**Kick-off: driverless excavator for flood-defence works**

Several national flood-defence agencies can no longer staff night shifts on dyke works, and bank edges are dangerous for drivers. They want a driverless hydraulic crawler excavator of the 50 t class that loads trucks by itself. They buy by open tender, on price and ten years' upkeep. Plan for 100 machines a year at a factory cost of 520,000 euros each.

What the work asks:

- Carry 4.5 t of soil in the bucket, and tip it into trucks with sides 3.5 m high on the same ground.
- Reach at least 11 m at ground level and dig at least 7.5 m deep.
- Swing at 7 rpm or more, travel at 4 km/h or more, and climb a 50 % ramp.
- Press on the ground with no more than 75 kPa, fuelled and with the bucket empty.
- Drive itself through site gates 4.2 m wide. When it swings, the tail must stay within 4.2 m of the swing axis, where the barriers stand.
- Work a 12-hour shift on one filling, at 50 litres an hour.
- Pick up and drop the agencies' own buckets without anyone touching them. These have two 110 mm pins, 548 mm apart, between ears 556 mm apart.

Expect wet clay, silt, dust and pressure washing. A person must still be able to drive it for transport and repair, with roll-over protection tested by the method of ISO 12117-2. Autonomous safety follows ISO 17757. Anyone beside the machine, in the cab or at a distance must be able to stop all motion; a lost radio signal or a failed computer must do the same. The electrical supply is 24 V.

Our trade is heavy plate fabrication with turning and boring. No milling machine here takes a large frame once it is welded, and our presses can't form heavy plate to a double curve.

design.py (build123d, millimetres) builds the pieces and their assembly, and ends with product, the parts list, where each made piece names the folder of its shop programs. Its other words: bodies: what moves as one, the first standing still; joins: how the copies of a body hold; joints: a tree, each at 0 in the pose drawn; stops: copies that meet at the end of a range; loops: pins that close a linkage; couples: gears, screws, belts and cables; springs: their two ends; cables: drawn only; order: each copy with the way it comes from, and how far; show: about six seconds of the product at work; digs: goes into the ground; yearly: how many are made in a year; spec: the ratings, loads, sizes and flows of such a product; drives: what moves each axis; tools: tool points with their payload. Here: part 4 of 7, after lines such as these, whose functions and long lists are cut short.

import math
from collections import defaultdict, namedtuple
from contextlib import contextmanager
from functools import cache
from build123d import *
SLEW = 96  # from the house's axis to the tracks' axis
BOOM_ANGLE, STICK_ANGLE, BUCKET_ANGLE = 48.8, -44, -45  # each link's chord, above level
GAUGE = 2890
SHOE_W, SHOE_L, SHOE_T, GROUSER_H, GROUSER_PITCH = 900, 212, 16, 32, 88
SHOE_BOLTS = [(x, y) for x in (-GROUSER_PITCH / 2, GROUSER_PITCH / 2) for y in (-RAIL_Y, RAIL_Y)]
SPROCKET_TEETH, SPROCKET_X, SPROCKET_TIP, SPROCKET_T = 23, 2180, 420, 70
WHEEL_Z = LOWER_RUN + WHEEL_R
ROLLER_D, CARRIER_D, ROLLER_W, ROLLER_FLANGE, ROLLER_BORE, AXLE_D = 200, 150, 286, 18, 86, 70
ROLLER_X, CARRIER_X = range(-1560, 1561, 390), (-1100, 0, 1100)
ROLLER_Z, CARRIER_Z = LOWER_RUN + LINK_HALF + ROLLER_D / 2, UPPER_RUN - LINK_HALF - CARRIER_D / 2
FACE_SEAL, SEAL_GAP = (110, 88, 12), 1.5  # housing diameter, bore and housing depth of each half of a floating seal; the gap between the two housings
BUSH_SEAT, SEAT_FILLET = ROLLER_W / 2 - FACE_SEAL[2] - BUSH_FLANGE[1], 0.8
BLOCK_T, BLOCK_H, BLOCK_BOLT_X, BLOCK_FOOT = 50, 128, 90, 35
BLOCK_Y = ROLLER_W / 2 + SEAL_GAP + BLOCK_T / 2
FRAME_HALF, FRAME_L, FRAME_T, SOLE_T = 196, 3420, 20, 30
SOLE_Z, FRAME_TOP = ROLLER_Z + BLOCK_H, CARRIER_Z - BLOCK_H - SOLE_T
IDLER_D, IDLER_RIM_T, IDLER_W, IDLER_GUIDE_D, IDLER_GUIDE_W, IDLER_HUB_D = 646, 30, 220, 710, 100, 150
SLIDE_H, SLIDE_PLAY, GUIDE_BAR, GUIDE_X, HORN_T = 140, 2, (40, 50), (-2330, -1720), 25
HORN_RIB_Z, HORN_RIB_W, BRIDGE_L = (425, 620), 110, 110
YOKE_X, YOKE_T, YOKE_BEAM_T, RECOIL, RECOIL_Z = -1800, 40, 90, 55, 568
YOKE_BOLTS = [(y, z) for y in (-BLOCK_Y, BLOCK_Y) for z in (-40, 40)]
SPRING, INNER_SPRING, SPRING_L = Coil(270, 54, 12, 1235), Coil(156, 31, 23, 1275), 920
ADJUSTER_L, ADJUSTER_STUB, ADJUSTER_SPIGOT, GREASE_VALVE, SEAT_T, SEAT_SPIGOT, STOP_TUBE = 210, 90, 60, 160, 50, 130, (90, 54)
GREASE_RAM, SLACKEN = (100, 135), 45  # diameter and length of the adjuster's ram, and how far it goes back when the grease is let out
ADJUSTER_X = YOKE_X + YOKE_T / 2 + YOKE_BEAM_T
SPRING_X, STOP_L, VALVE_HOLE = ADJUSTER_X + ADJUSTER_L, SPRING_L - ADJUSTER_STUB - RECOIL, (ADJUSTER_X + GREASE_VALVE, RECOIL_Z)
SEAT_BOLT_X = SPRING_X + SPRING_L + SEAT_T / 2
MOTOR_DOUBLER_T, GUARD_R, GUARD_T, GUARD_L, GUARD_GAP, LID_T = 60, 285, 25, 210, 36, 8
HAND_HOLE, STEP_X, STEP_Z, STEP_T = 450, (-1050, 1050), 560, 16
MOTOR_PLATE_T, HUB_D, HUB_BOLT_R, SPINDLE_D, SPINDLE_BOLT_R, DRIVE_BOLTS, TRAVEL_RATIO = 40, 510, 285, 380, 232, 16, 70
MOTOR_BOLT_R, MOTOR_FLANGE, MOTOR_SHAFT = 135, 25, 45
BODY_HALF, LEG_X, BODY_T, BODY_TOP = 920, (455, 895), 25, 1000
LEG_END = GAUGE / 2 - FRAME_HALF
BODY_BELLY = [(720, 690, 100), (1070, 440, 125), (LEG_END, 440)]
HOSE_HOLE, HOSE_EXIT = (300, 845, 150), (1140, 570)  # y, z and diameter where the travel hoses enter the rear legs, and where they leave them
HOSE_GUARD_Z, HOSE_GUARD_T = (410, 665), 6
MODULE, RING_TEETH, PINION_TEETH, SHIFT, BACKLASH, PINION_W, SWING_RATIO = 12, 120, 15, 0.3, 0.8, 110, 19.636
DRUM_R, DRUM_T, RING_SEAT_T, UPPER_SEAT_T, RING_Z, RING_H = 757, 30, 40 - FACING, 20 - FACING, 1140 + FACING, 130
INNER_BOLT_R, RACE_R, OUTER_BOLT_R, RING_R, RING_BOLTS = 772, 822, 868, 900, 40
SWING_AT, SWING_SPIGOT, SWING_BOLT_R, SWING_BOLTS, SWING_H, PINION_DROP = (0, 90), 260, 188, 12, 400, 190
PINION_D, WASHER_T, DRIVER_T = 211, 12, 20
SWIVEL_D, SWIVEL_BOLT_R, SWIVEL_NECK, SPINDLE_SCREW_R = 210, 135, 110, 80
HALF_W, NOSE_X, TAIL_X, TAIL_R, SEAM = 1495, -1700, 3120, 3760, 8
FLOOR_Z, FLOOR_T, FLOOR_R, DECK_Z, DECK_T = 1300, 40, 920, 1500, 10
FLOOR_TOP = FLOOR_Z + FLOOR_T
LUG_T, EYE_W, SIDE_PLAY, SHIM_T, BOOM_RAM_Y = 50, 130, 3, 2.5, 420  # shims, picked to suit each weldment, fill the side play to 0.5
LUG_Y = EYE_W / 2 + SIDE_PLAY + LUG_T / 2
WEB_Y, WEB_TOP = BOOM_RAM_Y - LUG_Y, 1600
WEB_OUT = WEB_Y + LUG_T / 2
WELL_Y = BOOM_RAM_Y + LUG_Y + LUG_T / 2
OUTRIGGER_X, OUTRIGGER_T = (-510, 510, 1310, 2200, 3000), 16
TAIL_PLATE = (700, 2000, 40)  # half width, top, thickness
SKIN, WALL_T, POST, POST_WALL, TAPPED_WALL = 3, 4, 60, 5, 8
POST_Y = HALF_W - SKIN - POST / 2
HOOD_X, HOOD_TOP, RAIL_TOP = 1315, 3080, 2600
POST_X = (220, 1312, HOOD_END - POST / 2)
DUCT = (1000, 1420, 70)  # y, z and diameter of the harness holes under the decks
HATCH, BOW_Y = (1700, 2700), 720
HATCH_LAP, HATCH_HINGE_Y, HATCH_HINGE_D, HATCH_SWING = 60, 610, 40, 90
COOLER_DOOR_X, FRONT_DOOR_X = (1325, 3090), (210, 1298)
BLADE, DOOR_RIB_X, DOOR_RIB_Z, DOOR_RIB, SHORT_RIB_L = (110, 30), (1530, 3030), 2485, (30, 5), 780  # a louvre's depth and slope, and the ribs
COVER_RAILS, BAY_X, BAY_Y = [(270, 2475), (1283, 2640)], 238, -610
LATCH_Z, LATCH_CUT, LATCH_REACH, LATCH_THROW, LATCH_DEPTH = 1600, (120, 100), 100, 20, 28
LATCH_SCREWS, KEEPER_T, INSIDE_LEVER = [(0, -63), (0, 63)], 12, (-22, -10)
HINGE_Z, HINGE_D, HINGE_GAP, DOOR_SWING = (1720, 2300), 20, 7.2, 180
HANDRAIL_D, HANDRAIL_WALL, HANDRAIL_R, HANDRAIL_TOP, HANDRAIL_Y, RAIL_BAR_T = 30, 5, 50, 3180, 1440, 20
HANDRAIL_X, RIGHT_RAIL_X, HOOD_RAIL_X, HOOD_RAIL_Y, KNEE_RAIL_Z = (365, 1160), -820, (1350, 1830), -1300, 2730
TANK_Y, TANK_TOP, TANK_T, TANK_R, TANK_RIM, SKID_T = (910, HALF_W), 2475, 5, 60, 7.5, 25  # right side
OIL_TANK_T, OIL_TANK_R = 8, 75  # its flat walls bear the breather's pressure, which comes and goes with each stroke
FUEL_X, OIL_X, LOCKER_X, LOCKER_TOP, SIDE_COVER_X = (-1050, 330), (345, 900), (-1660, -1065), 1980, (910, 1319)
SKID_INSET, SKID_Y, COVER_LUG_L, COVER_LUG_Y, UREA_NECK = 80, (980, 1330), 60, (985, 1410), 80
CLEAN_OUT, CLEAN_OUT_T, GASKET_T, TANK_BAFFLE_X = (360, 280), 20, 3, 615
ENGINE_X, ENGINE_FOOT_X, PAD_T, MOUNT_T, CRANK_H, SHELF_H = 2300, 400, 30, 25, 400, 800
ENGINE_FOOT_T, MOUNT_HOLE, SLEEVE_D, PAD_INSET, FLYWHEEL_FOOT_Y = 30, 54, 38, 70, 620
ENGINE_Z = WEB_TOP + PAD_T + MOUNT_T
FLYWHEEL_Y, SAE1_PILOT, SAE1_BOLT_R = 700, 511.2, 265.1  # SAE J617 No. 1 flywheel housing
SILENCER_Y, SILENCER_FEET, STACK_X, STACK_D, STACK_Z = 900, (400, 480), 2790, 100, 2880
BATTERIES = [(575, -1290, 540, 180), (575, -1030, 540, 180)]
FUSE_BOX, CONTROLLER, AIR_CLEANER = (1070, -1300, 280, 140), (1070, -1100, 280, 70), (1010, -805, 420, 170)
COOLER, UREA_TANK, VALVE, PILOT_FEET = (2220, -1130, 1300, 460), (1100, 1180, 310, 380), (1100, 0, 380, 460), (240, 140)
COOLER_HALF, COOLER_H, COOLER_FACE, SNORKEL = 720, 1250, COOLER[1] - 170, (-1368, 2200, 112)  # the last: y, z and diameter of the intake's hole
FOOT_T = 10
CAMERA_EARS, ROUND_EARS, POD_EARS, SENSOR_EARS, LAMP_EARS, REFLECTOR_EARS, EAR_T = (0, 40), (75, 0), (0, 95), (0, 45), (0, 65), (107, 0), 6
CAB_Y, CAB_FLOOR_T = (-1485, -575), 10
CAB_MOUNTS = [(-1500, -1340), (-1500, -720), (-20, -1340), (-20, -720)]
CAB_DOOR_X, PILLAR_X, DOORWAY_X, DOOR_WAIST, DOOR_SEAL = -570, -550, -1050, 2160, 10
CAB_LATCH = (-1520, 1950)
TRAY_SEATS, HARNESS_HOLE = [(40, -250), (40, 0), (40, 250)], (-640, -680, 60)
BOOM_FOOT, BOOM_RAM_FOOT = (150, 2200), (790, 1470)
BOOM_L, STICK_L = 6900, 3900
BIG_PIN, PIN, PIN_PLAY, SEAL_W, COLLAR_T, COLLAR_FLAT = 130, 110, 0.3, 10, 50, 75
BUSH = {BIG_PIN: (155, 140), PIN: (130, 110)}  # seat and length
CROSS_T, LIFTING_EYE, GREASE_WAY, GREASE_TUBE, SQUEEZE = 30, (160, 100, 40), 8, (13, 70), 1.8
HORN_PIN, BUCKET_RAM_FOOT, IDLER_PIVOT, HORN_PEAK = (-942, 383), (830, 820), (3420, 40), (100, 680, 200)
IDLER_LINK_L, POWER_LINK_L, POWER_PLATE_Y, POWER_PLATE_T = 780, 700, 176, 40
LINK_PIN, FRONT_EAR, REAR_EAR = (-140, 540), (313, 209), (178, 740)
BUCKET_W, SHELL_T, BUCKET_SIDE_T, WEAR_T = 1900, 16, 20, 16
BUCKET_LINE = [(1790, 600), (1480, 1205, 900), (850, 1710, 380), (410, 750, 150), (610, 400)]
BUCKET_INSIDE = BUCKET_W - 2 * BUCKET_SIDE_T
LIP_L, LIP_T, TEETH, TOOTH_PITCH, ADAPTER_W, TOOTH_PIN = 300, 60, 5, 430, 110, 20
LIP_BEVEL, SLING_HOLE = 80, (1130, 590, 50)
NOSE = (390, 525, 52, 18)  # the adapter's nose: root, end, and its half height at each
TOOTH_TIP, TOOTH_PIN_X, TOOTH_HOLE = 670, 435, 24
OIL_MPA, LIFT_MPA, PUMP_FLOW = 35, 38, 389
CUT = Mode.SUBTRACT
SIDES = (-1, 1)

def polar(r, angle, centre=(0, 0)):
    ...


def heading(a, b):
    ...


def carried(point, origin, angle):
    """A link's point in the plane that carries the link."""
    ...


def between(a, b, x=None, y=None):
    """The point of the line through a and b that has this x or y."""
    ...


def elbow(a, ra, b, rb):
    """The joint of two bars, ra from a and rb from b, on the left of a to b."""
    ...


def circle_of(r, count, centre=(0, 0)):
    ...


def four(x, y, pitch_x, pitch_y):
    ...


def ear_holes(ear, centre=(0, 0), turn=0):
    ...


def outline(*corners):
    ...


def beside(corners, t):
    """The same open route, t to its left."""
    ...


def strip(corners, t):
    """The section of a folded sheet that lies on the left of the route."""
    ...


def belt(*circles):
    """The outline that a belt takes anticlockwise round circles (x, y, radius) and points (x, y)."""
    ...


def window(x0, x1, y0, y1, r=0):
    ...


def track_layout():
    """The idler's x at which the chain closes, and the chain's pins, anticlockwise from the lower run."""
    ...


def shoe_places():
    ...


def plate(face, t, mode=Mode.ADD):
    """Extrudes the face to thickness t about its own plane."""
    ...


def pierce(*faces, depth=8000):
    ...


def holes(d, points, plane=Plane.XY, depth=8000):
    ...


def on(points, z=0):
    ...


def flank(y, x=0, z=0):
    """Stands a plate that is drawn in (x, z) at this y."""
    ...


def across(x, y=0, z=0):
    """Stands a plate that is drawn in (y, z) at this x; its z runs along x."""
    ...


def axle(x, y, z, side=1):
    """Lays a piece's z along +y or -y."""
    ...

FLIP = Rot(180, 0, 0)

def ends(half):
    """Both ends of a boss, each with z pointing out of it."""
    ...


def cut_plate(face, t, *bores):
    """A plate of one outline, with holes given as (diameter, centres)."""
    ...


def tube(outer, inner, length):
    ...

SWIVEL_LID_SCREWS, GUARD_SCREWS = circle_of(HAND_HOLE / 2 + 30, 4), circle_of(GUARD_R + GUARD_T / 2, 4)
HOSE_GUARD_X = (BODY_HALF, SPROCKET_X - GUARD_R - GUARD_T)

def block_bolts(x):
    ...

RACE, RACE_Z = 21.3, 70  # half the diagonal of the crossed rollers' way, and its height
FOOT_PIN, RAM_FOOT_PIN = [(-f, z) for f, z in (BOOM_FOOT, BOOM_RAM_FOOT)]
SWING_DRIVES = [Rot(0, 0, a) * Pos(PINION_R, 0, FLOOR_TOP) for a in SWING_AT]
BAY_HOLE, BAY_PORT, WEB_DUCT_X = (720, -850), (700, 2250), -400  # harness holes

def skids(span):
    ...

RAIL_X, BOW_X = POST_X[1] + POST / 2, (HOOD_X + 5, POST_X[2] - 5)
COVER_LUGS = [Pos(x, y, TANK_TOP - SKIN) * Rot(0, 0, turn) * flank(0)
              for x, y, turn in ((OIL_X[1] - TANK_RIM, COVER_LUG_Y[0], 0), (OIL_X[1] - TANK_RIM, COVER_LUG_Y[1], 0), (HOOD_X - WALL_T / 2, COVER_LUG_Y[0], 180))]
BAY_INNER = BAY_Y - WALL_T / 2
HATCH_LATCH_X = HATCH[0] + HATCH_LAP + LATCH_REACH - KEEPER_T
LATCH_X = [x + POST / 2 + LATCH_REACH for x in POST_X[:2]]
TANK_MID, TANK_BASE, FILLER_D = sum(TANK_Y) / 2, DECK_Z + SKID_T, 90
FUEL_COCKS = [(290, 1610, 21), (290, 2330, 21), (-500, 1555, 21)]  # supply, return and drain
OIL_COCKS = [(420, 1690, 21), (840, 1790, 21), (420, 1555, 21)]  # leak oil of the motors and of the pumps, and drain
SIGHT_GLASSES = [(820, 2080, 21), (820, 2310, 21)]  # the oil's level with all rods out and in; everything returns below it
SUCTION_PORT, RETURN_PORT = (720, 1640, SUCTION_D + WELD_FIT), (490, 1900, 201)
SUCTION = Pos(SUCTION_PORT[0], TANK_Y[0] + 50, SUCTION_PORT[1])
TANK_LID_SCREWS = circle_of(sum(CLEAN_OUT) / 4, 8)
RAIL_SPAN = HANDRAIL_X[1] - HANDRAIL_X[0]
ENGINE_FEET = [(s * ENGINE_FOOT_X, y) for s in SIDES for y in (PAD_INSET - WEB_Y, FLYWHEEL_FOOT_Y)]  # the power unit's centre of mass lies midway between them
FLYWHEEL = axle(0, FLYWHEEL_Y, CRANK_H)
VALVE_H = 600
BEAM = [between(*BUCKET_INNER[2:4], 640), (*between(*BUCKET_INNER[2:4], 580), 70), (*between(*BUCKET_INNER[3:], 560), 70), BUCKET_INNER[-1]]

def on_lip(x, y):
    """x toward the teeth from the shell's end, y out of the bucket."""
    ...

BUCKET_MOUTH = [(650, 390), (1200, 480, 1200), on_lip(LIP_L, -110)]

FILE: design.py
def make_bucket_side():
    return cut_plate(outline(on_lip(LIP_L, 8), *beside(BUCKET_LINE, -8)[1:], *BUCKET_MOUTH), BUCKET_SIDE_T, (SLING_HOLE[2], [SLING_HOLE[:2]]))


def make_bucket_beam():
    """Closes the torque tube under the ears."""
    return cut_plate(strip(BEAM, SHELL_T), BUCKET_INSIDE)


def make_bucket_lip():
    """The cutting edge, in one length from side to side."""
    return cut_plate(Plane.XZ * outline((0, 0), (0, LIP_T), (LIP_L - LIP_BEVEL, LIP_T), (LIP_L, 0)), BUCKET_INSIDE)


def make_side_cutter():
    edge = [between(*BUCKET_MOUTH[1:], 1380), between(*BUCKET_MOUTH[1:], 1800)]
    return cut_plate(outline(*[(*p, 25) for p in beside(edge, -50) + beside(edge, 110)[::-1]]), CROSS_T)


def make_side_wear_plate():
    edge = beside([BUCKET_LINE[0], BUCKET_LINE[1], between(*BUCKET_LINE[1:3], 1200)], 15)
    return cut_plate(strip(edge, 170), WEAR_T)


def make_wear_strip():
    return cut_plate(strip([between(*BUCKET_LINE[:2], 1700), BUCKET_LINE[1], between(*BUCKET_LINE[1:3], 1240)], -WEAR_T), 150)


def make_bucket_ear():
    with BuildPart() as ear:
        plate(belt((*FRONT_EAR, 115), BUCKET_LINE[-1], (600, 1060), (*REAR_EAR, 125)), LUG_T)
        pierce(outline(*BUCKET_LINE))
        holes(PIN, [FRONT_EAR, REAR_EAR])
    return ear.part


def make_tooth_adapter():
    """Straddles the lip; drawn on the lip's axes."""
    root, end, thick, thin = NOSE
    with BuildPart() as adapter:
        plate(outline((80, 0), (LIP_L + 3, 0), (LIP_L + 3, -8), (LIP_L - LIP_BEVEL, -LIP_T - 1.5), (120, -LIP_T - 1.5), (130, -88), (260, -105, 100), (root, -thick), (end, -thin), (end, thin),
                      (root, thick), (280, 60, 100), (90, 25)), ADAPTER_W)
        holes(TOOTH_PIN, [(TOOTH_PIN_X, 0)])
    return adapter.part


TOOTH_W = (ADAPTER_W + 44, ADAPTER_W + 20)  # at the root and at the edge


def tooth_socket():
    """Seats on both tapers of the nose, and is clear of its end."""
    root, end, thick, thin = NOSE
    x, y = between((root, thick + 0.1), (end, thin + 0.1), end + 5)
    with BuildPart() as socket:
        plate(outline((root, -thick - 0.1), (x, -y, 2), (x, y, 2), (root, thick + 0.1)), ADAPTER_W + 1)
        fillet([edge for edge in socket.edges().filter_by(Plane.XY) if edge.center().X > root + 1], 0.6)
    return socket.part


def tooth_blank():
    root, _, thick, _ = NOSE
    with BuildPart() as tooth:
        loft([Plane.YZ.offset(x) * window(-h, h, -w / 2, w / 2, r) for x, h, w, r in ((root, thick + 22, TOOTH_W[0], 14), (TOOTH_TIP, 5, TOOTH_W[1], 4))])
        add(tooth_socket(), mode=CUT)
    return tooth.part


def make_tooth():
    """Its hole lies forward of the pin, which only keeps it on: digging loads go into the nose."""
    with BuildPart() as tooth:
        add(tooth_blank())
        holes(TOOTH_HOLE, [(TOOTH_PIN_X + (TOOTH_HOLE - TOOTH_PIN) / 2 - 0.1, 0)])
    return tooth.part


def make_tooth_pin():
    return tube(TOOTH_PIN, TOOTH_PIN - 8, 140)


# ======================================================================== Catalogue units: grease nipple and cable gland
GREASE_NIPPLE_D = 10  # thread, major diameter
GREASE_NIPPLE_DEEP = 5.5  # length of the thread
GREASE_NIPPLE_AF = 11  # hexagon, across flats
GREASE_NIPPLE_BODY = 3  # height of the hexagon
GREASE_NIPPLE_ANGLE = 0  # the head's lean from the thread's axis
GREASE_NIPPLE_Z = 3  # height at which the head's axis leaves the thread's
GREASE_NIPPLE_OUT = 0  # along the head's axis to its foot
GREASE_NIPPLE_HEAD = 6.5  # diameter of the head's bead, which the coupler grips


def make_grease_nipple():
    lean = math.radians(GREASE_NIPPLE_ANGLE)
    along = (math.sin(lean), 0, math.cos(lean))
    with BuildPart() as nipple:
        Cylinder(GREASE_NIPPLE_D / 2, GREASE_NIPPLE_DEEP, align=(Align.CENTER, Align.CENTER, Align.MAX))
        chamfer(nipple.edges().group_by(Axis.Z)[0], 0.6)
        with BuildSketch():
            RegularPolygon(GREASE_NIPPLE_AF / 2, 6, major_radius=False, rotation=30)  # a flat faces +x
        extrude(amount=GREASE_NIPPLE_BODY)
        with BuildSketch(Plane(origin=(0, 0, GREASE_NIPPLE_Z), x_dir=(along[2], 0, -along[0]), z_dir=(0, -1, 0))):  # half the head
            f = GREASE_NIPPLE_OUT
            Polygon((0, 0), (3, 0), (3, f), (2.45, f + 1.4), (2.45, f + 2.8), (GREASE_NIPPLE_HEAD / 2, f + 3.8), (GREASE_NIPPLE_HEAD / 2, f + 4.9), (1.6, f + 7.5), (0, f + 7.5), align=None)
        revolve(axis=Axis((0, 0, GREASE_NIPPLE_Z), along))
        with Locations(Plane(origin=(0, 0, GREASE_NIPPLE_Z), x_dir=(along[2], 0, -along[0]), z_dir=along).offset(GREASE_NIPPLE_OUT + 7.5)):
            Cylinder(1, 1, mode=Mode.SUBTRACT)
            with Locations((0, 0, -0.9)):
                Sphere(0.9)  # the ball that closes it
        with Locations((0, 0, -GREASE_NIPPLE_DEEP)):
            Cylinder(1.25, GREASE_NIPPLE_DEEP + GREASE_NIPPLE_Z, align=(Align.CENTER, Align.CENTER, Align.MIN), mode=Mode.SUBTRACT)
    return nipple.part


CABLE_GLAND_D = 16  # entry thread, major diameter
CABLE_GLAND_TL = 8  # length of the entry thread, from the hexagon
CABLE_GLAND_RING = 1  # sealing ring under the hexagon, squeezed
CABLE_GLAND_S = 19  # spanner size of body and dome nut
CABLE_GLAND_H = 23  # height above the panel, tightened
CABLE_GLAND_HEX = 5.5  # top of the body's hexagon above the panel
CABLE_GLAND_NECK = 16.1  # neck inside the dome nut
CABLE_GLAND_SEAL = 13.2  # outside of the seal
CABLE_GLAND_CMAX = 10  # thickest cable


def cable_gland_helper(s, z, h):
    with BuildPart() as hexagon:
        with Locations((0, 0, z)):
            Cylinder(0.578 * s, h, align=(Align.CENTER, Align.CENTER, Align.MIN))
        chamfer(hexagon.faces().sort_by(Axis.Z)[-1].edges(), 0.05 * s)
        with BuildSketch(Plane.XY.offset(z)):
            RegularPolygon(s / 2, 6, major_radius=False)
        extrude(amount=h, mode=Mode.INTERSECT)
    return hexagon.part


def make_cable_gland_body():
    r, top, end = CABLE_GLAND_D / 2, 0.66 * CABLE_GLAND_H, CABLE_GLAND_RING - CABLE_GLAND_TL
    with BuildPart() as body:
        add(cable_gland_helper(CABLE_GLAND_S, CABLE_GLAND_RING, CABLE_GLAND_HEX - CABLE_GLAND_RING))
        with BuildSketch(Plane.XZ):  # entry thread below, neck for the dome nut above
            Polygon((0, end), (r - 0.7, end), (r, end + 0.7), (r, CABLE_GLAND_RING + 0.5), (CABLE_GLAND_NECK / 2, CABLE_GLAND_RING + 0.5), (CABLE_GLAND_NECK / 2, top), (0, top), align=None)
        revolve(axis=Axis.Z)
        with BuildSketch(Plane.XZ):  # cable bore, and the pocket of the seal
            Polygon((0, -CABLE_GLAND_TL - 1), (CABLE_GLAND_CMAX / 2 + 0.4, -CABLE_GLAND_TL - 1), (CABLE_GLAND_CMAX / 2 + 0.4, CABLE_GLAND_HEX), (CABLE_GLAND_SEAL / 2, CABLE_GLAND_HEX), (CABLE_GLAND_SEAL / 2, top + 1), (0, top + 1), align=None)
        revolve(axis=Axis.Z, mode=Mode.SUBTRACT)
    return body.part


def make_cable_gland_seal():
    with BuildPart() as seal:
        with BuildSketch(Plane.XZ):
            Polygon((CABLE_GLAND_CMAX / 2, CABLE_GLAND_HEX), (CABLE_GLAND_SEAL / 2 - 0.05, CABLE_GLAND_HEX), (CABLE_GLAND_SEAL / 2 - 0.05, 0.7 * CABLE_GLAND_H), (CABLE_GLAND_CMAX / 2 + 0.6, 0.93 * CABLE_GLAND_H), (CABLE_GLAND_CMAX / 2, 0.93 * CABLE_GLAND_H), align=None)
        revolve(axis=Axis.Z)
        with BuildSketch():  # the sealing ring under the hexagon
            Circle(CABLE_GLAND_S / 2)
            Circle(CABLE_GLAND_D / 2 + 0.1, mode=Mode.SUBTRACT)
        extrude(amount=CABLE_GLAND_RING)
    return seal.part


def make_cable_gland_dome_nut():
    low, mouth = CABLE_GLAND_HEX + 1, CABLE_GLAND_CMAX / 2 + 0.7
    with BuildPart() as nut:
        add(cable_gland_helper(CABLE_GLAND_S, low, 0.64 * CABLE_GLAND_H - low))
        with BuildSketch(Plane.XZ):  # the rounded dome
            with BuildLine():
                Polyline((0, low), (0.48 * CABLE_GLAND_S, low), (0.48 * CABLE_GLAND_S, 0.7 * CABLE_GLAND_H))
                RadiusArc((0.48 * CABLE_GLAND_S, 0.7 * CABLE_GLAND_H), (mouth + 0.5, CABLE_GLAND_H), -0.42 * CABLE_GLAND_S)
                Polyline((mouth + 0.5, CABLE_GLAND_H), (0, CABLE_GLAND_H), (0, low))
            make_face()
        revolve(axis=Axis.Z)
        with BuildSketch(Plane.XZ):  # thread, then the cone that squeezes the seal
            Polygon((0, low - 1), (CABLE_GLAND_NECK / 2 + 0.05, low - 1), (CABLE_GLAND_NECK / 2 + 0.05, 0.67 * CABLE_GLAND_H), (CABLE_GLAND_SEAL / 2, 0.7 * CABLE_GLAND_H + 0.1), (mouth, 0.93 * CABLE_GLAND_H), (mouth, CABLE_GLAND_H + 1), (0, CABLE_GLAND_H + 1), align=None)
        revolve(axis=Axis.Z, mode=Mode.SUBTRACT)
    return nut.part


# ======================================================================== Putting it together
# Each call of fit() is one step of the order. It places copies in the frame that is open, and notes their body and joins.
PLACES, BODIES, JOINS, JOINTS, LOOPS, COUPLES, STOPS, SPRINGS, DRIVES = defaultdict(list), defaultdict(list), [], [], [], [], [], [], []
STEPS, FRAMES = [[]], [(Location(), "undercarriage")]
X, Y, Z = Vector(1, 0, 0), Vector(0, 1, 0), Vector(0, 0, 1)
HOME = [Location()]


def point(at, *p):
    return [round(v, 3) for v in (at * Pos(*(p or (0, 0, 0)))).position]


def direction(at, way=Z):
    return [round(v, 6) for v in (at * Pos(way)).position - at.position]


def arrival(way):
    """A step's way in: one move or several, given from the place outward, or a word for what is laid in place."""
    frame = FRAMES[-1][0]
    if isinstance(way, str):
        return {"in_place": way}
    if isinstance(way, list):
        return {"path": [direction(frame, move) for move in way]}
    return {"from": direction(frame, way.normalized()), "travel": round(way.length)}


def join(kind, these, those):
    """Pairs two lists of copies, the longer one shared out over the shorter."""
    count = max(len(these), len(those))
    JOINS.extend([these[k * len(these) // count], those[k * len(those) // count], kind] for k in range(count))


def fit(piece, places, way=None, body=None, **joins):
    """Without a way, the copies come with the step before, as parts of one bought unit."""
    frame, carrier = FRAMES[-1]
    copies = [f"{piece}-{len(PLACES[piece]) + k + 1}" for k in range(len(places))]
    PLACES[piece] += [frame * at for at in places]
    BODIES[body or carrier] += copies
    if way is None:
        STEPS[-1][-1]["put"] += copies
    else:
        STEPS[-1].append({"put": list(copies), **arrival(way)})
    for kind, partners in joins.items():
        for partner in partners if isinstance(partners, tuple) else (partners,):
            join(kind, copies, partner)
    return copies


def push(piece, places, travel, singly=False, then=(), **more):
    """Brings each copy in down its own z, like ones in one step; then: the rest of the way, outward."""
    copies = []
    for k, at in enumerate(places):
        way, same = Vector(direction(at)) * travel, k and not singly and direction(at) == direction(places[k - 1])
        copies += fit(piece, [at], None if same else [way, *then] if then else way, **more)
    return copies


def bolt(d, length, places, **more):
    return push(f"Bolt M{d}x{length}", places, length + 5, **more)


def screw(d, length, places, **more):
    return push(f"Screw M{d}x{length}", places, length + 5, **more)


def screw_on(piece, ear, places, travel=100, screw_way=(), **more):
    push(piece, places, travel, **more)
    screw(6, 12, [at * p for at in places for p in on(ear_holes(ear), EAR_T)], then=screw_way, **more)


def each(copies):
    return tuple([copy] for copy in copies)


@contextmanager
def within(at=Location(), body=None):
    FRAMES.append((FRAMES[-1][0] * at, body or FRAMES[-1][1]))
    yield
    FRAMES.pop()


@contextmanager
def group(name, way, at=Location(), body=None):
    """What is fitted inside is built aside first, and then brought in as one."""
    with within(at, body):
        STEPS.append([])
        yield
        steps = STEPS.pop()
        STEPS[-1] += [{"group": name, "steps": steps}, {"put": ["@" + name], **arrival(way)}]


def joint(name, kind, carrier, at, axis=Z, moves=None, **more):
    at = FRAMES[-1][0] * at
    JOINTS.append({"name": name, "type": kind, "on": carrier, "moves": moves or name, "at": point(at), "axis": direction(at, axis), **more})


TRACKS = Rot(0, 0, SLEW)
FRONT = Plane(origin=(0, 0, 0), x_dir=-X, z_dir=Y).location
BOOM_NOSE = polar(BOOM_L, BOOM_ANGLE, BOOM_FOOT)
STICK_NOSE = polar(STICK_L, STICK_ANGLE, BOOM_NOSE)


def link_frame(origin, angle, y=0):
    return FRONT * Pos(*origin, y) * Rot(0, 0, angle)


BOOM, STICK, BUCKET = link_frame(BOOM_FOOT, BOOM_ANGLE), link_frame(BOOM_NOSE, STICK_ANGLE), link_frame(STICK_NOSE, BUCKET_ANGLE)
IDLER_FOOT, BUCKET_EAR = carried(IDLER_PIVOT, BOOM_NOSE, STICK_ANGLE), carried(LINK_PIN, STICK_NOSE, BUCKET_ANGLE)
KNUCKLE = elbow(IDLER_FOOT, IDLER_LINK_L, BUCKET_EAR, POWER_LINK_L)
IDLER_LINK, POWER_LINK = link_frame(IDLER_FOOT, heading(IDLER_FOOT, KNUCKLE)), link_frame(KNUCKLE, heading(KNUCKLE, BUCKET_EAR))
RAM_FRAMES, FLOWS = {}, []


def oil_way(start, end, bore):
    FLOWS.append({"of": "oil", "bar": 10 * LIFT_MPA, "in": start, "out": end, "bore": bore})


def on_track(side):
    return Pos(0, side * GAUGE / 2, 0)


def lower_frame():
    belly_plate = fit("Carbody belly", HOME, Z * 500)
    walls = fit("Leg wall", [across(-x) for x in LEG_X], Z * 900, weld=belly_plate)
    for piece, x in zip(("Rear leg wall", "Tail leg wall"), LEG_X):
        walls += fit(piece, [across(x)], Z * 900, weld=belly_plate)
    fit("Carbody side", [flank(s * 600) for s in SIDES], Z * 600, weld=(belly_plate, *each(walls[::2])))
    roof = fit("Carbody roof", HOME, Z * 600, weld=walls)
    drum = fit("Bearing drum", [Pos(0, 0, BODY_TOP)], Z * 300, weld=roof)
    fit("Ring seat", [Pos(0, 0, RING_Z - RING_SEAT_T / 2)], Z * 300, weld=drum)
    for side, name in zip(SIDES, ("left", "right")):
        with group(f"{name} track frame", Y * side * 900, on_track(side)):
            frame = fit("Track frame", [across(0)], Z * 500, weld=(roof, belly_plate, walls))
            fit("Spring abutment", [across(SPRING_X + SPRING_L + 1.5 * SEAT_T, 0, RECOIL_Z)], Z * -400, weld=frame)
            sole = fit("Frame sole", [Pos(0, 0, SOLE_Z + SOLE_T / 2)], Z * -100, weld=frame)
            fit("Carrier pad", [Pos(x, 0, FRAME_TOP + SOLE_T / 2) for x in CARRIER_X], Z * 100, weld=frame)
            end = fit("Frame end", [across((FRAME_L + SOLE_T) / 2)], X * 100, weld=(frame, sole))
            seat = fit("Motor plate", [flank(side * (MOTOR_PLATE_T / 2 - FRAME_HALF), SPROCKET_X, WHEEL_Z)], X * 200, weld=end)
            doubler = fit("Motor doubler", [flank(-side * (FRAME_HALF + MOTOR_DOUBLER_T / 2), SPROCKET_X, WHEEL_Z)], Y * side * -200, weld=(seat, frame))
            fit("Motor guard", [axle(SPROCKET_X, -side * (FRAME_HALF + MOTOR_DOUBLER_T + GUARD_L / 2), WHEEL_Z, -side)], Y * side * -200, weld=doubler)
            fit("Track step", [Pos(x, side * FRAME_HALF, STEP_Z) * turned_to(side) for x in STEP_X], Y * side * 200, weld=frame)
            bridge = fit("Horn bridge", [Pos(-FRAME_L / 2, 0, FRAME_TOP - FRAME_T / 2)], X * -200, weld=frame)
            for s in SIDES:
                fit("Track guard", [flank(s * (FRAME_HALF + FRAME_T / 2))], Y * s * 200, weld=sole)
                horn = fit("Idler horn", [flank(s * (FRAME_HALF + HORN_T / 2))], Y * s * 200, weld=(frame, bridge))
                fit("Horn rib", [Pos(0, s * (FRAME_HALF + HORN_T), z) * Rot(90 - 90 * s, 0, 0) for z in HORN_RIB_Z], Y * s * 200, weld=horn)
                bars = [Pos(0, s * (FRAME_HALF - GUIDE_BAR[1] / 2), WHEEL_Z + k * (SLIDE_H + SLIDE_PLAY + GUIDE_BAR[0]) / 2) for k in SIDES]
                fit("Guide bar", bars, X * -800, weld=horn)
    for s in SIDES:
        y, z, _ = HOSE_HOLE
        push("Hose grommet", [across(LEG_X[0] - BODY_T / 2, s * y, z) * FLIP], 400, then=[Y * -s * y, Z * -400], snap=walls[2:3])
        push("Hose grommet", [across(LEG_X[1] + BODY_T / 2, s * HOSE_EXIT[0], HOSE_EXIT[1])], 100, snap=walls[3:])
        channel = Pos(sum(HOSE_GUARD_X) / 2, s * (LEG_END - MOTOR_DOUBLER_T), sum(HOSE_GUARD_Z) / 2) * Rot(90 * s, 0, 0) * across(0)
        fit("Hose guard", [channel], Y * s * -300, weld=[f"Motor doubler-{1 + (s > 0)}"])

def running_gear(name, shell, holder, turn):
    """Bushes, seals, axle and the two axle holders of a roller or idler that is drawn about z; turn lays the first holder over."""
    push("Roller bush", ends(BUSH_SEAT), 150, body=name, press=shell)
    faces = ends((ROLLER_W + SEAL_GAP) / 2)
    push("Roller seal", faces, 50, body=name, press=shell)
    shaft = fit("Roller axle", [Rot(0, 0, 180)], Z * 500)  # its oil hole lies level, and in the idler forward, where the chain's pull compresses the axle
    for s, face, lie in zip(SIDES, faces, (turn, Location())):
        standing = fit("Roller seal", [face * FLIP], Z * s * 100)
        fit(holder, [lie * Pos(0, 0, BLOCK_Y)], Z * s * 150, press=(shaft, standing))
    push("Oil plug", [Pos(0, 0, BLOCK_Y + BLOCK_T / 2)], 50)


def roller(name, piece, at):
    with group(name, Y * -400, at):
        running_gear(name, fit(piece, HOME, Z * 100, body=name), "Axle collar", Rot(0, 180, 0))
    bolt(20, 60, [at * axle(x, BLOCK_H - BLOCK_FOOT, z, -1) for x, z in block_bolts(0)])
    joint(name, "hinge", "undercarriage", at)


def motor(name, kind, carrier, at):
    case = fit(f"{kind} motor", [at], Vector(direction(at)) * 400)
    rotor = fit(f"{kind} rotor", [at], body=name)
    bolt(16, 50, [at * p for p in on(circle_of(MOTOR_BOLT_R, 4), MOTOR_FLANGE)], singly=True, then=[Vector(direction(at)) * 350])
    joint(name, "hinge", carrier, at)
    return case + rotor


def track(side, name):
    for k, x in enumerate(ROLLER_X):
        roller(f"{name} roller {k + 1}", "Track roller", flank(0, x, ROLLER_Z))
    for k, x in enumerate(CARRIER_X):
        roller(f"{name} carrier {k + 1}", "Carrier roller", flank(0, x, CARRIER_Z) * Rot(0, 0, 180))

    idler, recoil, tension, centre = f"{name} idler", f"{name} recoil", f"{name} adjuster", flank(0, track_layout()[0], WHEEL_Z)
    with group(recoil, X * -2400, body=tension):
        with within(centre):
            hub = fit("Idler hub", HOME, Z * 100, idler)
            discs = push("Idler disc", ends(IDLER_W / 2 - 25), 200, body=idler, weld=hub)
            rim = fit("Idler rim", HOME, Z * 400, idler, weld=discs)
            for s in SIDES:
                fit("Idler guide", [turned_to(s)], X * s * 400, idler, weld=rim)
            running_gear(idler, hub, "Idler slide", FLIP)
        with group(f"{name} yoke", X * 200):
            yoke = fit("Idler yoke", [across(YOKE_X, 0, WHEEL_Z)], X * 200)
            beam = fit("Yoke beam", [across(ADJUSTER_X - YOKE_BEAM_T / 2, 0, WHEEL_Z)], X * 200, weld=yoke)
        bolt(16, 65, [across(YOKE_X + YOKE_T / 2, y, WHEEL_Z + z) for y, z in YOKE_BOLTS])
        ram = fit("Adjuster ram", [across(ADJUSTER_X, 0, RECOIL_Z)], X * 200, press=beam)
        adjuster = fit("Track adjuster", [across(ADJUSTER_X, 0, RECOIL_Z) * turned_to(side)], body=recoil)
        springs = [fit(piece, [across(SPRING_X, 0, RECOIL_Z)], X * 1000, recoil)[0] for piece in ("Inner recoil spring", "Recoil spring")]
        with group(f"{name} spring seat", X * 900, Pos(SPRING_X + SPRING_L, 0, RECOIL_Z), "undercarriage"):
            seat = fit("Spring seat", [across(0)], X * 200)
            stop = fit("Recoil stop", [across(-STOP_L / 2)], X * -200, weld=seat)
        tie = bolt(48, 1000, [across(SPRING_X + SPRING_L + 2 * SEAT_T, 0, RECOIL_Z)], body=recoil)  # goes in while a press holds the spring
    bolt(20, 40, [Pos(SEAT_BOLT_X, 0, RECOIL_Z - SPRING.d / 2 - 40) * FLIP])  # its tip holds the seat while the chain is off
    joint(recoil, "slide", "undercarriage", Pos(YOKE_X, 0, WHEEL_Z), X, range=[0, RECOIL])
    joint(tension, "slide", recoil, Pos(ADJUSTER_X, 0, RECOIL_Z), X, range=[0, SLACKEN], holds_by=ram + adjuster)
    joint(idler, "hinge", tension, centre)
    STOPS.extend([{"joint": recoil, "at": 0, "between": tie + seat}, {"joint": recoil, "at": RECOIL, "between": adjuster + stop}])
    here = FRAMES[-1][0]
    SPRINGS.extend({"copy": spring, "from": [recoil, point(here, SPRING_X, 0, RECOIL_Z)], "to": ["undercarriage", point(here, SPRING_X + SPRING_L, 0, RECOIL_Z)]} for spring in springs)

    travel, rotor, out = f"{name} travel", f"{name} travel motor", axle(SPROCKET_X, 0, WHEEL_Z, side)
    inboard = out * Pos(0, 0, -FRAME_HALF) * FLIP
    meshed = flank(0, SPROCKET_X, WHEEL_Z) * Rot(0, 0, heading((SPROCKET_X, WHEEL_Z), max(track_layout()[1])))
    outward = meshed if side < 0 else meshed * FLIP
    fit("Travel spindle", [out], Y * side * 700)
    hub, sun = fit("Travel hub", [outward], body=travel), fit("Travel sun", [inboard], body=rotor)
    bolt(24, 80, [inboard * p for p in on(circle_of(SPINDLE_BOLT_R, DRIVE_BOLTS))], then=[Y * side * -400])
    pair = motor(rotor, "Travel", "undercarriage", inboard)
    lid = inboard * Pos(0, 0, MOTOR_DOUBLER_T + GUARD_L + LID_T / 2)
    push("Motor lid", [lid], 100)
    bolt(10, 20, [lid * p for p in on(GUARD_SCREWS, LID_T / 2)])
    sprocket = fit("Sprocket", [meshed], Y * side * 500, travel)
    bolt(24, 110, [outward * p for p in on(circle_of(HUB_BOLT_R, DRIVE_BOLTS), SPROCKET_T / 2)], body=travel)
    chain = fit("Track chain", [flank(0)], "wound")
    STOPS.extend([{"joint": tension, "at": 0, "between": rim + chain}, {"joint": tension, "at": SLACKEN, "between": ram + adjuster}])
    joint(travel, "hinge", "undercarriage", meshed)
    COUPLES.append({"follows": rotor, "drive": travel, "ratio": -side * TRAVEL_RATIO, "between": sun + hub, "unit": True})
    COUPLES.append({"follows": idler, "drive": travel, "between": rim + sprocket, "belt": chain[0]})
    DRIVES.append({"joint": travel, "by": pair, "rated": 67000, "peak": 67000, "speed": 187, "brake": True})  # 78 kN m less losses; 335 kN together, 4.7 km/h


def undercarriage():
    lower_frame()
    for side, name in zip(SIDES, ("left", "right")):
        with within(on_track(side)):
            track(side, name)
    for at in shoe_places():
        pair = [on_track(s) * flank(0) * at for s in SIDES]
        push("Track shoe", pair, 100)
        bolt(24, 50, [shoe * p for shoe in pair for p in on(SHOE_BOLTS, SHOE_T)])
    fit("Swivel body", [Pos(0, 0, BODY_TOP)], Z * 600)
    fit("Swivel spindle", [Rot(0, 0, -SLEW) * Pos(0, 0, BODY_TOP)], body="house")
    bolt(16, 50, on(circle_of(SWIVEL_BOLT_R, 4), BODY_TOP + 25))
    lid = Pos(0, 0, BODY_BELLY[0][1] - LID_T / 2) * FLIP
    push("Swivel lid", [lid], 100)
    bolt(10, 20, [lid * p for p in on(SWIVEL_LID_SCREWS, LID_T / 2)])
    fit("Slew inner ring", [Pos(0, 0, RING_Z)], Z * 600)
    fit("Slew rollers", [Pos(0, 0, RING_Z)])
    fit("Slew outer ring", [Rot(0, 0, -SLEW) * Pos(0, 0, RING_Z)], body="house")
    screw(24, 140, on(circle_of(INNER_BOLT_R, RING_BOLTS), RING_Z + RING_H - 26))
    joint("swing", "hinge", "undercarriage", Pos(0, 0, RING_Z + RACE_Z), moves="house")


def collar(at, span, fork, d=PIN):
    """The collar on a fork's +z side that takes the pin's cross bolt."""
    push("Pin collar" if d == PIN else "Big pin collar", [at * Pos(0, 0, (span + COLLAR_T) / 2)], 100, weld=fork)


def cross_bolt(at, d=PIN, nut_way=(), flat=0):
    flat = flat or COLLAR_FLAT + (d - PIN) // 2
    bolt(20, 2 * flat + 30, [at * axle(0, flat, 0)])
    push("Nut M20", [at * axle(0, -flat, 0, -1)], 45, then=nut_way)


def pin(piece, at, span, body, d=PIN, side=1, nut_way=()):
    with within(at, body):
        fit(piece, [Pos(0, 0, COLLAR_T / 2 + 5)], Z * side * (span + COLLAR_T + 15))
        cross_bolt(Pos(0, 0, (span + COLLAR_T) / 2), d, nut_way)


def bushes(at, length, host, d=PIN, shimmed=SIDES):
    """A bush and a dust seal in each mouth of a boss, and shims on its ends, stuck on with grease; a short boss takes one bush."""
    long = length > 3 * BUSH[d][1]
    bush, seal, shim = ("Bush", "Dust seal", "Shim pack") if d == PIN else ("Big bush" if long else "Rod eye bush", "Big dust seal", "Big shim pack")
    seats = ends(length / 2 - SEAL_W) if long else [Pos(0, 0, EYE_W / 2 - SEAL_W)]
    push(bush, [at * seat for seat in seats], 200, press=host)
    push(seal, [at * seat for seat in ends((length - SEAL_W) / 2)], 50, press=host)
    push(shim, [at * ends((length + SHIM_T) / 2)[s > 0] for s in shimmed], 50)


def nipple(at, r):
    push("Grease nipple", [at * Pos(-r, 0, 0) * Rot(0, -90, 0)], 15)


def mount(piece, unit, z, way, bolt_way=()):
    copy = fit(piece, [Pos(*unit[:2], z)], way)
    bolt(10, 20, on(four(*unit), z + FOOT_T), then=bolt_way)
    return copy


@contextmanager
def on_rubber(kind, feet, z, foot_t, length, way_out):
    """What is fitted inside stands at z between the halves of its rubber mounts."""
    fit(f"{kind} mount", [at * FLIP for at in on(feet, z)], Z * 200)
    fit(f"{kind} sleeve", on(feet, z + foot_t / 2), Z * 200)
    yield
    for at in on(feet, z + foot_t):
        way = way_out(at.position)
        push(f"{kind} mount", [at], 100, then=way)
        push("Mount washer", [at * Pos(0, 0, MOUNT_T + LID_T / 2)], 100, then=way)
        bolt(20, length, [at * Pos(0, 0, MOUNT_T + LID_T)], then=way)


FORK_W = 2 * LUG_Y + LUG_T
RAM_FEET = [axle(RAM_FOOT_PIN[0], s * BOOM_RAM_Y, RAM_FOOT_PIN[1], -s) * Rot(0, 0, 90) for s in SIDES]
BOOM_PIVOT = flank(0, *FOOT_PIN) * Rot(0, 180, 0)


def turned_to(side):
    return Rot(0, 0, 90 - 90 * side)


def main_frame():
    floor = fit("Frame floor", [Pos(0, 0, FLOOR_Z + FLOOR_T / 2)], Z * 100)
    fit("Upper ring seat", [Pos(0, 0, FLOOR_Z - UPPER_SEAT_T / 2)], Z * -100, weld=floor)
    webs = fit("Frame web", [flank(s * WEB_Y) for s in SIDES], Z * 300, weld=floor)
    fit("Tail plate", [across(TAIL_X - TAIL_PLATE[2] / 2)], X * 200, weld=(floor, webs))
    pads = [Pos(ENGINE_X + k * ENGINE_FOOT_X, 0, WEB_TOP + PAD_T / 2) for k in SIDES]
    fit("Engine pad", [at * Pos(0, -WEB_Y, 0) * turned_to(-1) for at in pads], Z * 200, weld=webs[:1])
    shelves = fit("Flywheel pad", [at * Pos(0, WEB_Y, 0) for at in pads], Z * 200, weld=webs[1:])
    lugs = fit("Frame lug", [flank(s * (BOOM_RAM_Y + LUG_Y)) for s in SIDES], Z * 400, weld=floor)
    collar(BOOM_PIVOT, 2 * WEB_OUT, webs[1:], BIG_PIN)
    decks, posts, outriggers = [], [], {}
    for s, web, lug, ram_foot, piece in zip(SIDES, each(webs), each(lugs), RAM_FEET, ("Left deck", "Right deck")):
        collar(ram_foot, FORK_W, web)
        arms = outriggers[s] = fit("Outrigger", [Pos(x, 0, 0) * turned_to(s) * across(0) for x in OUTRIGGER_X], Z * 400, weld=web)
        beam = fit("Deck beam", [flank(s * (WELL_Y + OUTRIGGER_T / 2))], Z * 400, weld=lug)
        if s < 0:
            with group("left deck", Y * -1500):
                plate_ = fit(piece, HOME, Z * 100, weld=(web, arms, beam))
                fit("Cab mount pad", on(CAB_MOUNTS, DECK_Z - DECK_T - SKID_T / 2), [Z * -50, Y * 100, Z * -300], weld=plate_)
        else:
            plate_ = fit(piece, HOME, Y * 1500, weld=(web, arms, beam))
        fit("Deck nose", [Pos(NOSE_X - DECK_T / 2, 0, 0) * turned_to(s) * across(0)], X * -100, weld=(plate_, beam))
        decks += plate_
    fit("Pad gusset", [across(at.position.X + 50) for at in pads], Y * 400, weld=(shelves, webs[1:]))
    bulkheads = [fit(piece, [across(x)], Z * 1700, weld=each(decks))[0] for piece, x in (("Front bulkhead", HOOD_X), ("Bulkhead", POST_X[2]))]
    fit("Cooler baffle", [flank(COOLER_FACE - WALL_T / 2)], Z * 1700, weld=(bulkheads, decks[:1]))
    fit("Cover lug", [COVER_LUGS[2]], X * -100, weld=bulkheads[:1])
    for s, piece in zip(SIDES, ("Hood post", "Tapped post")):
        for name, x, host in zip((piece, "Hood post"), POST_X[1:], each(bulkheads)):
            posts += fit(name, [Pos(x, s * POST_Y, DECK_Z)], Y * s * 200, weld=(host, [decks[s > 0]]))
        fit("Hood rail", [across(RAIL_X, s * POST_Y, RAIL_TOP - POST / 2) * Rot(0, 0, -90 * s)], Z * 200, weld=posts[-2:])
    wall = fit("Bay front", [across(BAY_X)], Z * 1200, weld=decks[:1])
    front = fit("Front post", [Pos(POST_X[0], -POST_Y, DECK_Z)], Y * -200, weld=(wall, decks[:1]))
    inner = fit("Bay side", [flank(BAY_Y)], Z * 1800, weld=(wall, bulkheads[:1], decks[:1]))
    fit("Cover rail", [flank(BAY_INNER, x, z - SKIN - POST / 2) for x, z in COVER_RAILS], Z * 700, weld=(inner, wall + bulkheads[:1]))
    for spec, hinge_post, latch_post in zip(SERVICE_DOORS, (posts[0], posts[1], posts[3]), (front[0], posts[0], posts[2])):
        door_frame(spec, [hinge_post], [latch_post])
    push("Grommet", on([HARNESS_HOLE[:2], BAY_HOLE], DECK_Z), 1500, snap=decks[:1])
    push("Sheet grommet", [flank(BAY_INNER, *BAY_PORT)], 100, snap=inner)
    join("snap", push("Web grommet", [axle(WEB_DUCT_X, s * (WEB_Y - LUG_T / 2), DUCT[1] + 10, -s) for s in SIDES], 150, then=[Z * 2000]), webs)
    for s, k in ((-1, 0), (-1, 1), (1, 0)):
        push("Duct grommet", [across(OUTRIGGER_X[k] + OUTRIGGER_T / 2, s * DUCT[0], DUCT[1])], 60, then=[Z * -400], snap=[outriggers[s][k]])


Door = namedtuple("Door", "name side face rear latch")  # face: the y of what it shuts against; rear: the x of its hinged edge
SERVICE_DOORS = [Door("battery door", -1, SKIN - HALF_W, FRONT_DOOR_X[1], (LATCH_X[0], LATCH_Z)),
                 Door("cooler door", -1, SKIN - HALF_W, COOLER_DOOR_X[1], (LATCH_X[1], LATCH_Z)),
                 Door("pump door", 1, HALF_W - SKIN, COOLER_DOOR_X[1], (LATCH_X[1], LATCH_Z))]
ENTRY = Door("cab door", -1, CAB_Y[0], CAB_DOOR_X, CAB_LATCH)


def hinges(spec):
    return [Pos(spec.rear + HINGE_GAP, spec.face + spec.side * HINGE_D / 2, z) for z in HINGE_Z]


def door_frame(spec, hinge_post, latch_post, lean=0):
    fit("Hinge pin half", hinges(spec), Y * spec.side * 100, weld=hinge_post)
    x, z = spec.latch
    keeper = Pos(x - LATCH_REACH, spec.face - spec.side * LATCH_DEPTH, z) * Rot(0, lean, 0) * across(KEEPER_T / 2)
    fit("Latch keeper", [keeper], [X * 60, Y * spec.side * 200], weld=latch_post)


def paddle_latch(name, seat):
    case = push("Latch case", [seat], -100)
    slider = fit("Latch bolt", [seat], body=name)
    screw(6, 12, [seat * p for p in on(LATCH_SCREWS)])
    return slider + case


def latch_slide(name, carrier, seat, parts):
    joint(name, "slide", carrier, seat, X, range=[0, LATCH_THROW])
    STOPS.extend({"joint": name, "at": at, "between": parts} for at in (0, LATCH_THROW))


@contextmanager
def door(spec, piece):
    """Hangs a door with its hinges and latch; what is fitted inside goes on its skin first."""
    out, latch = Y * spec.side, spec.name + " latch"
    seat = axle(spec.latch[0], spec.face + spec.side * SKIN, spec.latch[1], spec.side)
    with group(spec.name, [Z * 45, X * -3, out * 300], body=spec.name):
        skin = fit(piece, [flank(spec.face + spec.side * SKIN / 2)], out * 100)
        fit("Hinge cap half", hinges(spec), out * 100, weld=skin)
        yield skin
        parts = paddle_latch(latch, seat)
    joint(spec.name, "hinge", "house", hinges(spec)[0], Z * -spec.side, range=[0, DOOR_SWING], after={latch: LATCH_THROW})
    latch_slide(latch, spec.name, seat, parts)


def stop_button(name, at):
    body = push("Stop button body", [at], 60)
    head = fit("Stop button head", [at], body=name)
    joint(name, "slide", "house", at, -Z, range=[0, 5], holds_by=body + head)
    STOPS.extend({"joint": name, "at": end, "between": head + body} for end in (0, 5))


def oil_tank_fittings(shell, rear_wall):
    """When all is welded, the tank is cleaned through its mouth; then strainer and lid go on."""
    mouth, seat = Pos(sum(OIL_X) / 2, TANK_MID, TANK_TOP), CLEAN_OUT_T + 0.8 * GASKET_T
    fit("Suction elbow", [SUCTION], Y * -200, weld=shell)
    push("Return filter", [flank(TANK_Y[0], *RETURN_PORT[:2])], 550, weld=shell)
    push("Sight glass", [flank(TANK_Y[0], x, z) for x, z, _ in SIGHT_GLASSES], 50, weld=shell)
    fit("Cover lug", COVER_LUGS[:2], X * 100, weld=rear_wall)
    fit("Tank ring", [mouth * Pos(0, 0, CLEAN_OUT_T / 2)], Z * 100, weld=shell)
    fit("Suction strainer", [SUCTION * axle(0, 0, 0)], [Y * 165, Z * 600, X * (sum(OIL_X) / 2 - SUCTION_PORT[0]), Z * 500], clamp=["Suction elbow-1"])
    fit("Tank gasket", [mouth * Pos(0, 0, CLEAN_OUT_T + GASKET_T / 2)], Z * 100)
    with group("tank lid", Z * 200, mouth * Pos(0, 0, seat)):
        lid = fit("Tank lid", [Pos(0, 0, LID_T / 2)], Z * 100)
        fit("Pressure filler", [Pos(0, 0, LID_T)], Z * 200, weld=lid)
    bolt(10, 25, [mouth * p for p in on(TANK_LID_SCREWS, seat + LID_T)])


def tank(piece, end, span, cocks=(), t=TANK_T):
    with group(piece.lower(), Z * 1800):
        floor = fit(piece + " floor", [Pos(0, 0, TANK_BASE + t / 2)], Z * 100)
        fit("Tank skid", [Pos(x, 0, DECK_Z + SKID_T / 2) for x in skids(span)], Z * -100, weld=floor)
        walls = fit(end, [across(span[0] + TANK_RIM + t / 2), across(span[1] - TANK_RIM - t / 2)], Z * 200, weld=floor)
        if span == OIL_X:
            fit("Tank baffle", [across(TANK_BAFFLE_X)], Z * 200, weld=floor)
        shell = fit(piece, HOME, Z * 1200, weld=(floor, walls))
        if span == FUEL_X:
            fit("Filler", [Pos(sum(span) / 2, TANK_MID, TANK_TOP)], Z * 200, weld=shell)
            feet = fit("Rail foot", [Pos(RIGHT_RAIL_X + x, HANDRAIL_Y - 40, TANK_TOP + FOOT_T / 2) * turned_to(-1) for x in (0, RAIL_SPAN)], Z * 100, weld=shell)
            railing("Right handrail", flank(HANDRAIL_Y - 40, RIGHT_RAIL_X), feet)
        if cocks:
            push("Tank cock", [flank(TANK_Y[0], x, z) for x, z, _ in cocks], 100, weld=shell)
        if span == OIL_X:
            oil_tank_fittings(shell, walls[1:])
    bolt(16, 30, [Pos(x, y, DECK_Z - DECK_T) * FLIP for x in skids(span) for y in SKID_Y])


def railing(piece, at, base):
    rail = fit(piece, [at], Z * 200, weld=base)
    fit("Knee rail", [at], Y * 200, weld=rail)


def machinery():
    lift = Z * 2200
    for k, at in enumerate(SWING_DRIVES):
        output, rotor = f"swing pinion {k + 1}", f"swing motor {k + 1}"
        with group(f"swing drive {k + 1}", lift, at):
            fit("Swing reducer", HOME, Z * 100)
            shaft, sun = fit("Swing shaft", HOME, body=output), fit("Swing sun", [Pos(0, 0, SWING_H)], body=rotor)
            pinion = fit("Swing pinion", [Pos(0, 0, -PINION_DROP)], Z * -200, output)
            fit("Pinion washer", [Pos(0, 0, -PINION_DROP - WASHER_T / 2)], Z * -100, output)
            bolt(24, 50, [Pos(0, 0, -PINION_DROP - WASHER_T) * FLIP], body=output)
            pair = motor(rotor, "Swing", "house", Pos(0, 0, SWING_H))
        bolt(20, 70, [at * p for p in on(circle_of(SWING_BOLT_R, SWING_BOLTS), 35)])
        joint(output, "hinge", "house", at)
        COUPLES.append({"follows": output, "drive": "swing", "ratio": -RING_TEETH / PINION_TEETH, "between": pinion + ["Slew inner ring-1"]})
        COUPLES.append({"follows": rotor, "drive": output, "ratio": SWING_RATIO, "between": sun + shaft, "unit": True})
        DRIVES.append({"joint": output, "by": pair, "rated": 11200, "peak": 11700, "speed": 403, "brake": True})  # the two give the house 179 kN m and 8.4 rpm
    mount("Main valve", VALVE, FLOOR_TOP, lift)
    mount("Pilot manifold", (*VALVE[:2], *PILOT_FEET), FLOOR_TOP + VALVE_H, lift)
    with within(Pos(ENGINE_X, 0, ENGINE_Z)), on_rubber("Engine", ENGINE_FEET, 0, ENGINE_FOOT_T, 110, lambda p: [X * math.copysign(130, p.X), lift]):
        with group("power unit", lift):
            fit("Engine", HOME, Z * 100)
            push("Main pump", [FLYWHEEL], 900)
            bolt(10, 30, [FLYWHEEL * p for p in on(circle_of(SAE1_BOLT_R, 12), FOOT_T)])
            silencer = mount("Silencer", (0, SILENCER_Y, *SILENCER_FEET), SHELF_H, Z * 500)
            fit("Exhaust stack", [flank(SILENCER_Y, STACK_X - ENGINE_X, STACK_Z - ENGINE_Z)], Z * 200, weld=silencer)
    for unit in BATTERIES[::-1]:  # through their door
        mount("Battery", unit, DECK_Z, [Z * 30, Y * -900], [Z * 300, Y * -900])
    mount("Cooler pack", COOLER, DECK_Z, [Z * 30, Y * 90, lift])
    mount("Urea tank", UREA_TANK, DECK_Z, [Z * 30, X * -100, lift], [Z * 780, X * -100, lift])
    for piece, unit in (("Fuse box", FUSE_BOX), ("Machine controller", CONTROLLER), ("Air cleaner", AIR_CLEANER)):
        mount(piece, unit, DECK_Z, lift)
    tank("Fuel tank", "Tank end", FUEL_X, FUEL_COCKS)
    tank("Oil tank", "Oil tank end", OIL_X, OIL_COCKS, OIL_TANK_T)
    tank("Step box", "Step box end", LOCKER_X)
    for s, name in zip(SIDES, ("left stop", "right stop")):
        stop_button(name, across(NOSE_X - DECK_T, s * DUCT[0], DUCT[1]) * FLIP)


def engine_hatch(hood):
    name, latch, seat = "engine hatch", "engine hatch latch", Pos(HATCH_LATCH_X, 0, HOOD_TOP + SKIN)
    pivots = [Pos(HATCH[1] + HATCH_HINGE_D / 2 + 2, s * HATCH_HINGE_Y, HOOD_TOP + HATCH_HINGE_D / 2) for s in SIDES]
    fit("Hatch keeper", [across(HATCH[0] + HATCH_LAP - KEEPER_T / 2, 0, HOOD_TOP - LATCH_DEPTH)], Z * -100, weld=hood)
    with group(name, [X * 15, Z * 200], body=name):
        skin = fit("Engine hatch", [Pos(0, 0, HOOD_TOP + SKIN / 2)], Z * 100)
        fit("Short door rib", [flank(s * HATCH_HINGE_Y, sum(HATCH) / 2, HOOD_TOP - DOOR_RIB[0] / 2) for s in SIDES], Z * -100, weld=skin)
        parts = paddle_latch(latch, seat)
    bases = fit("Hatch hinge base", pivots, Z * 100, weld=hood)
    leaves = fit("Hatch hinge leaf", pivots, body=name, weld=skin)
    joint(name, "hinge", "house", pivots[0], Y, range=[0, HATCH_SWING], after={latch: LATCH_THROW}, holds_by=[bases[0], leaves[0]])
    latch_slide(latch, name, seat, parts)
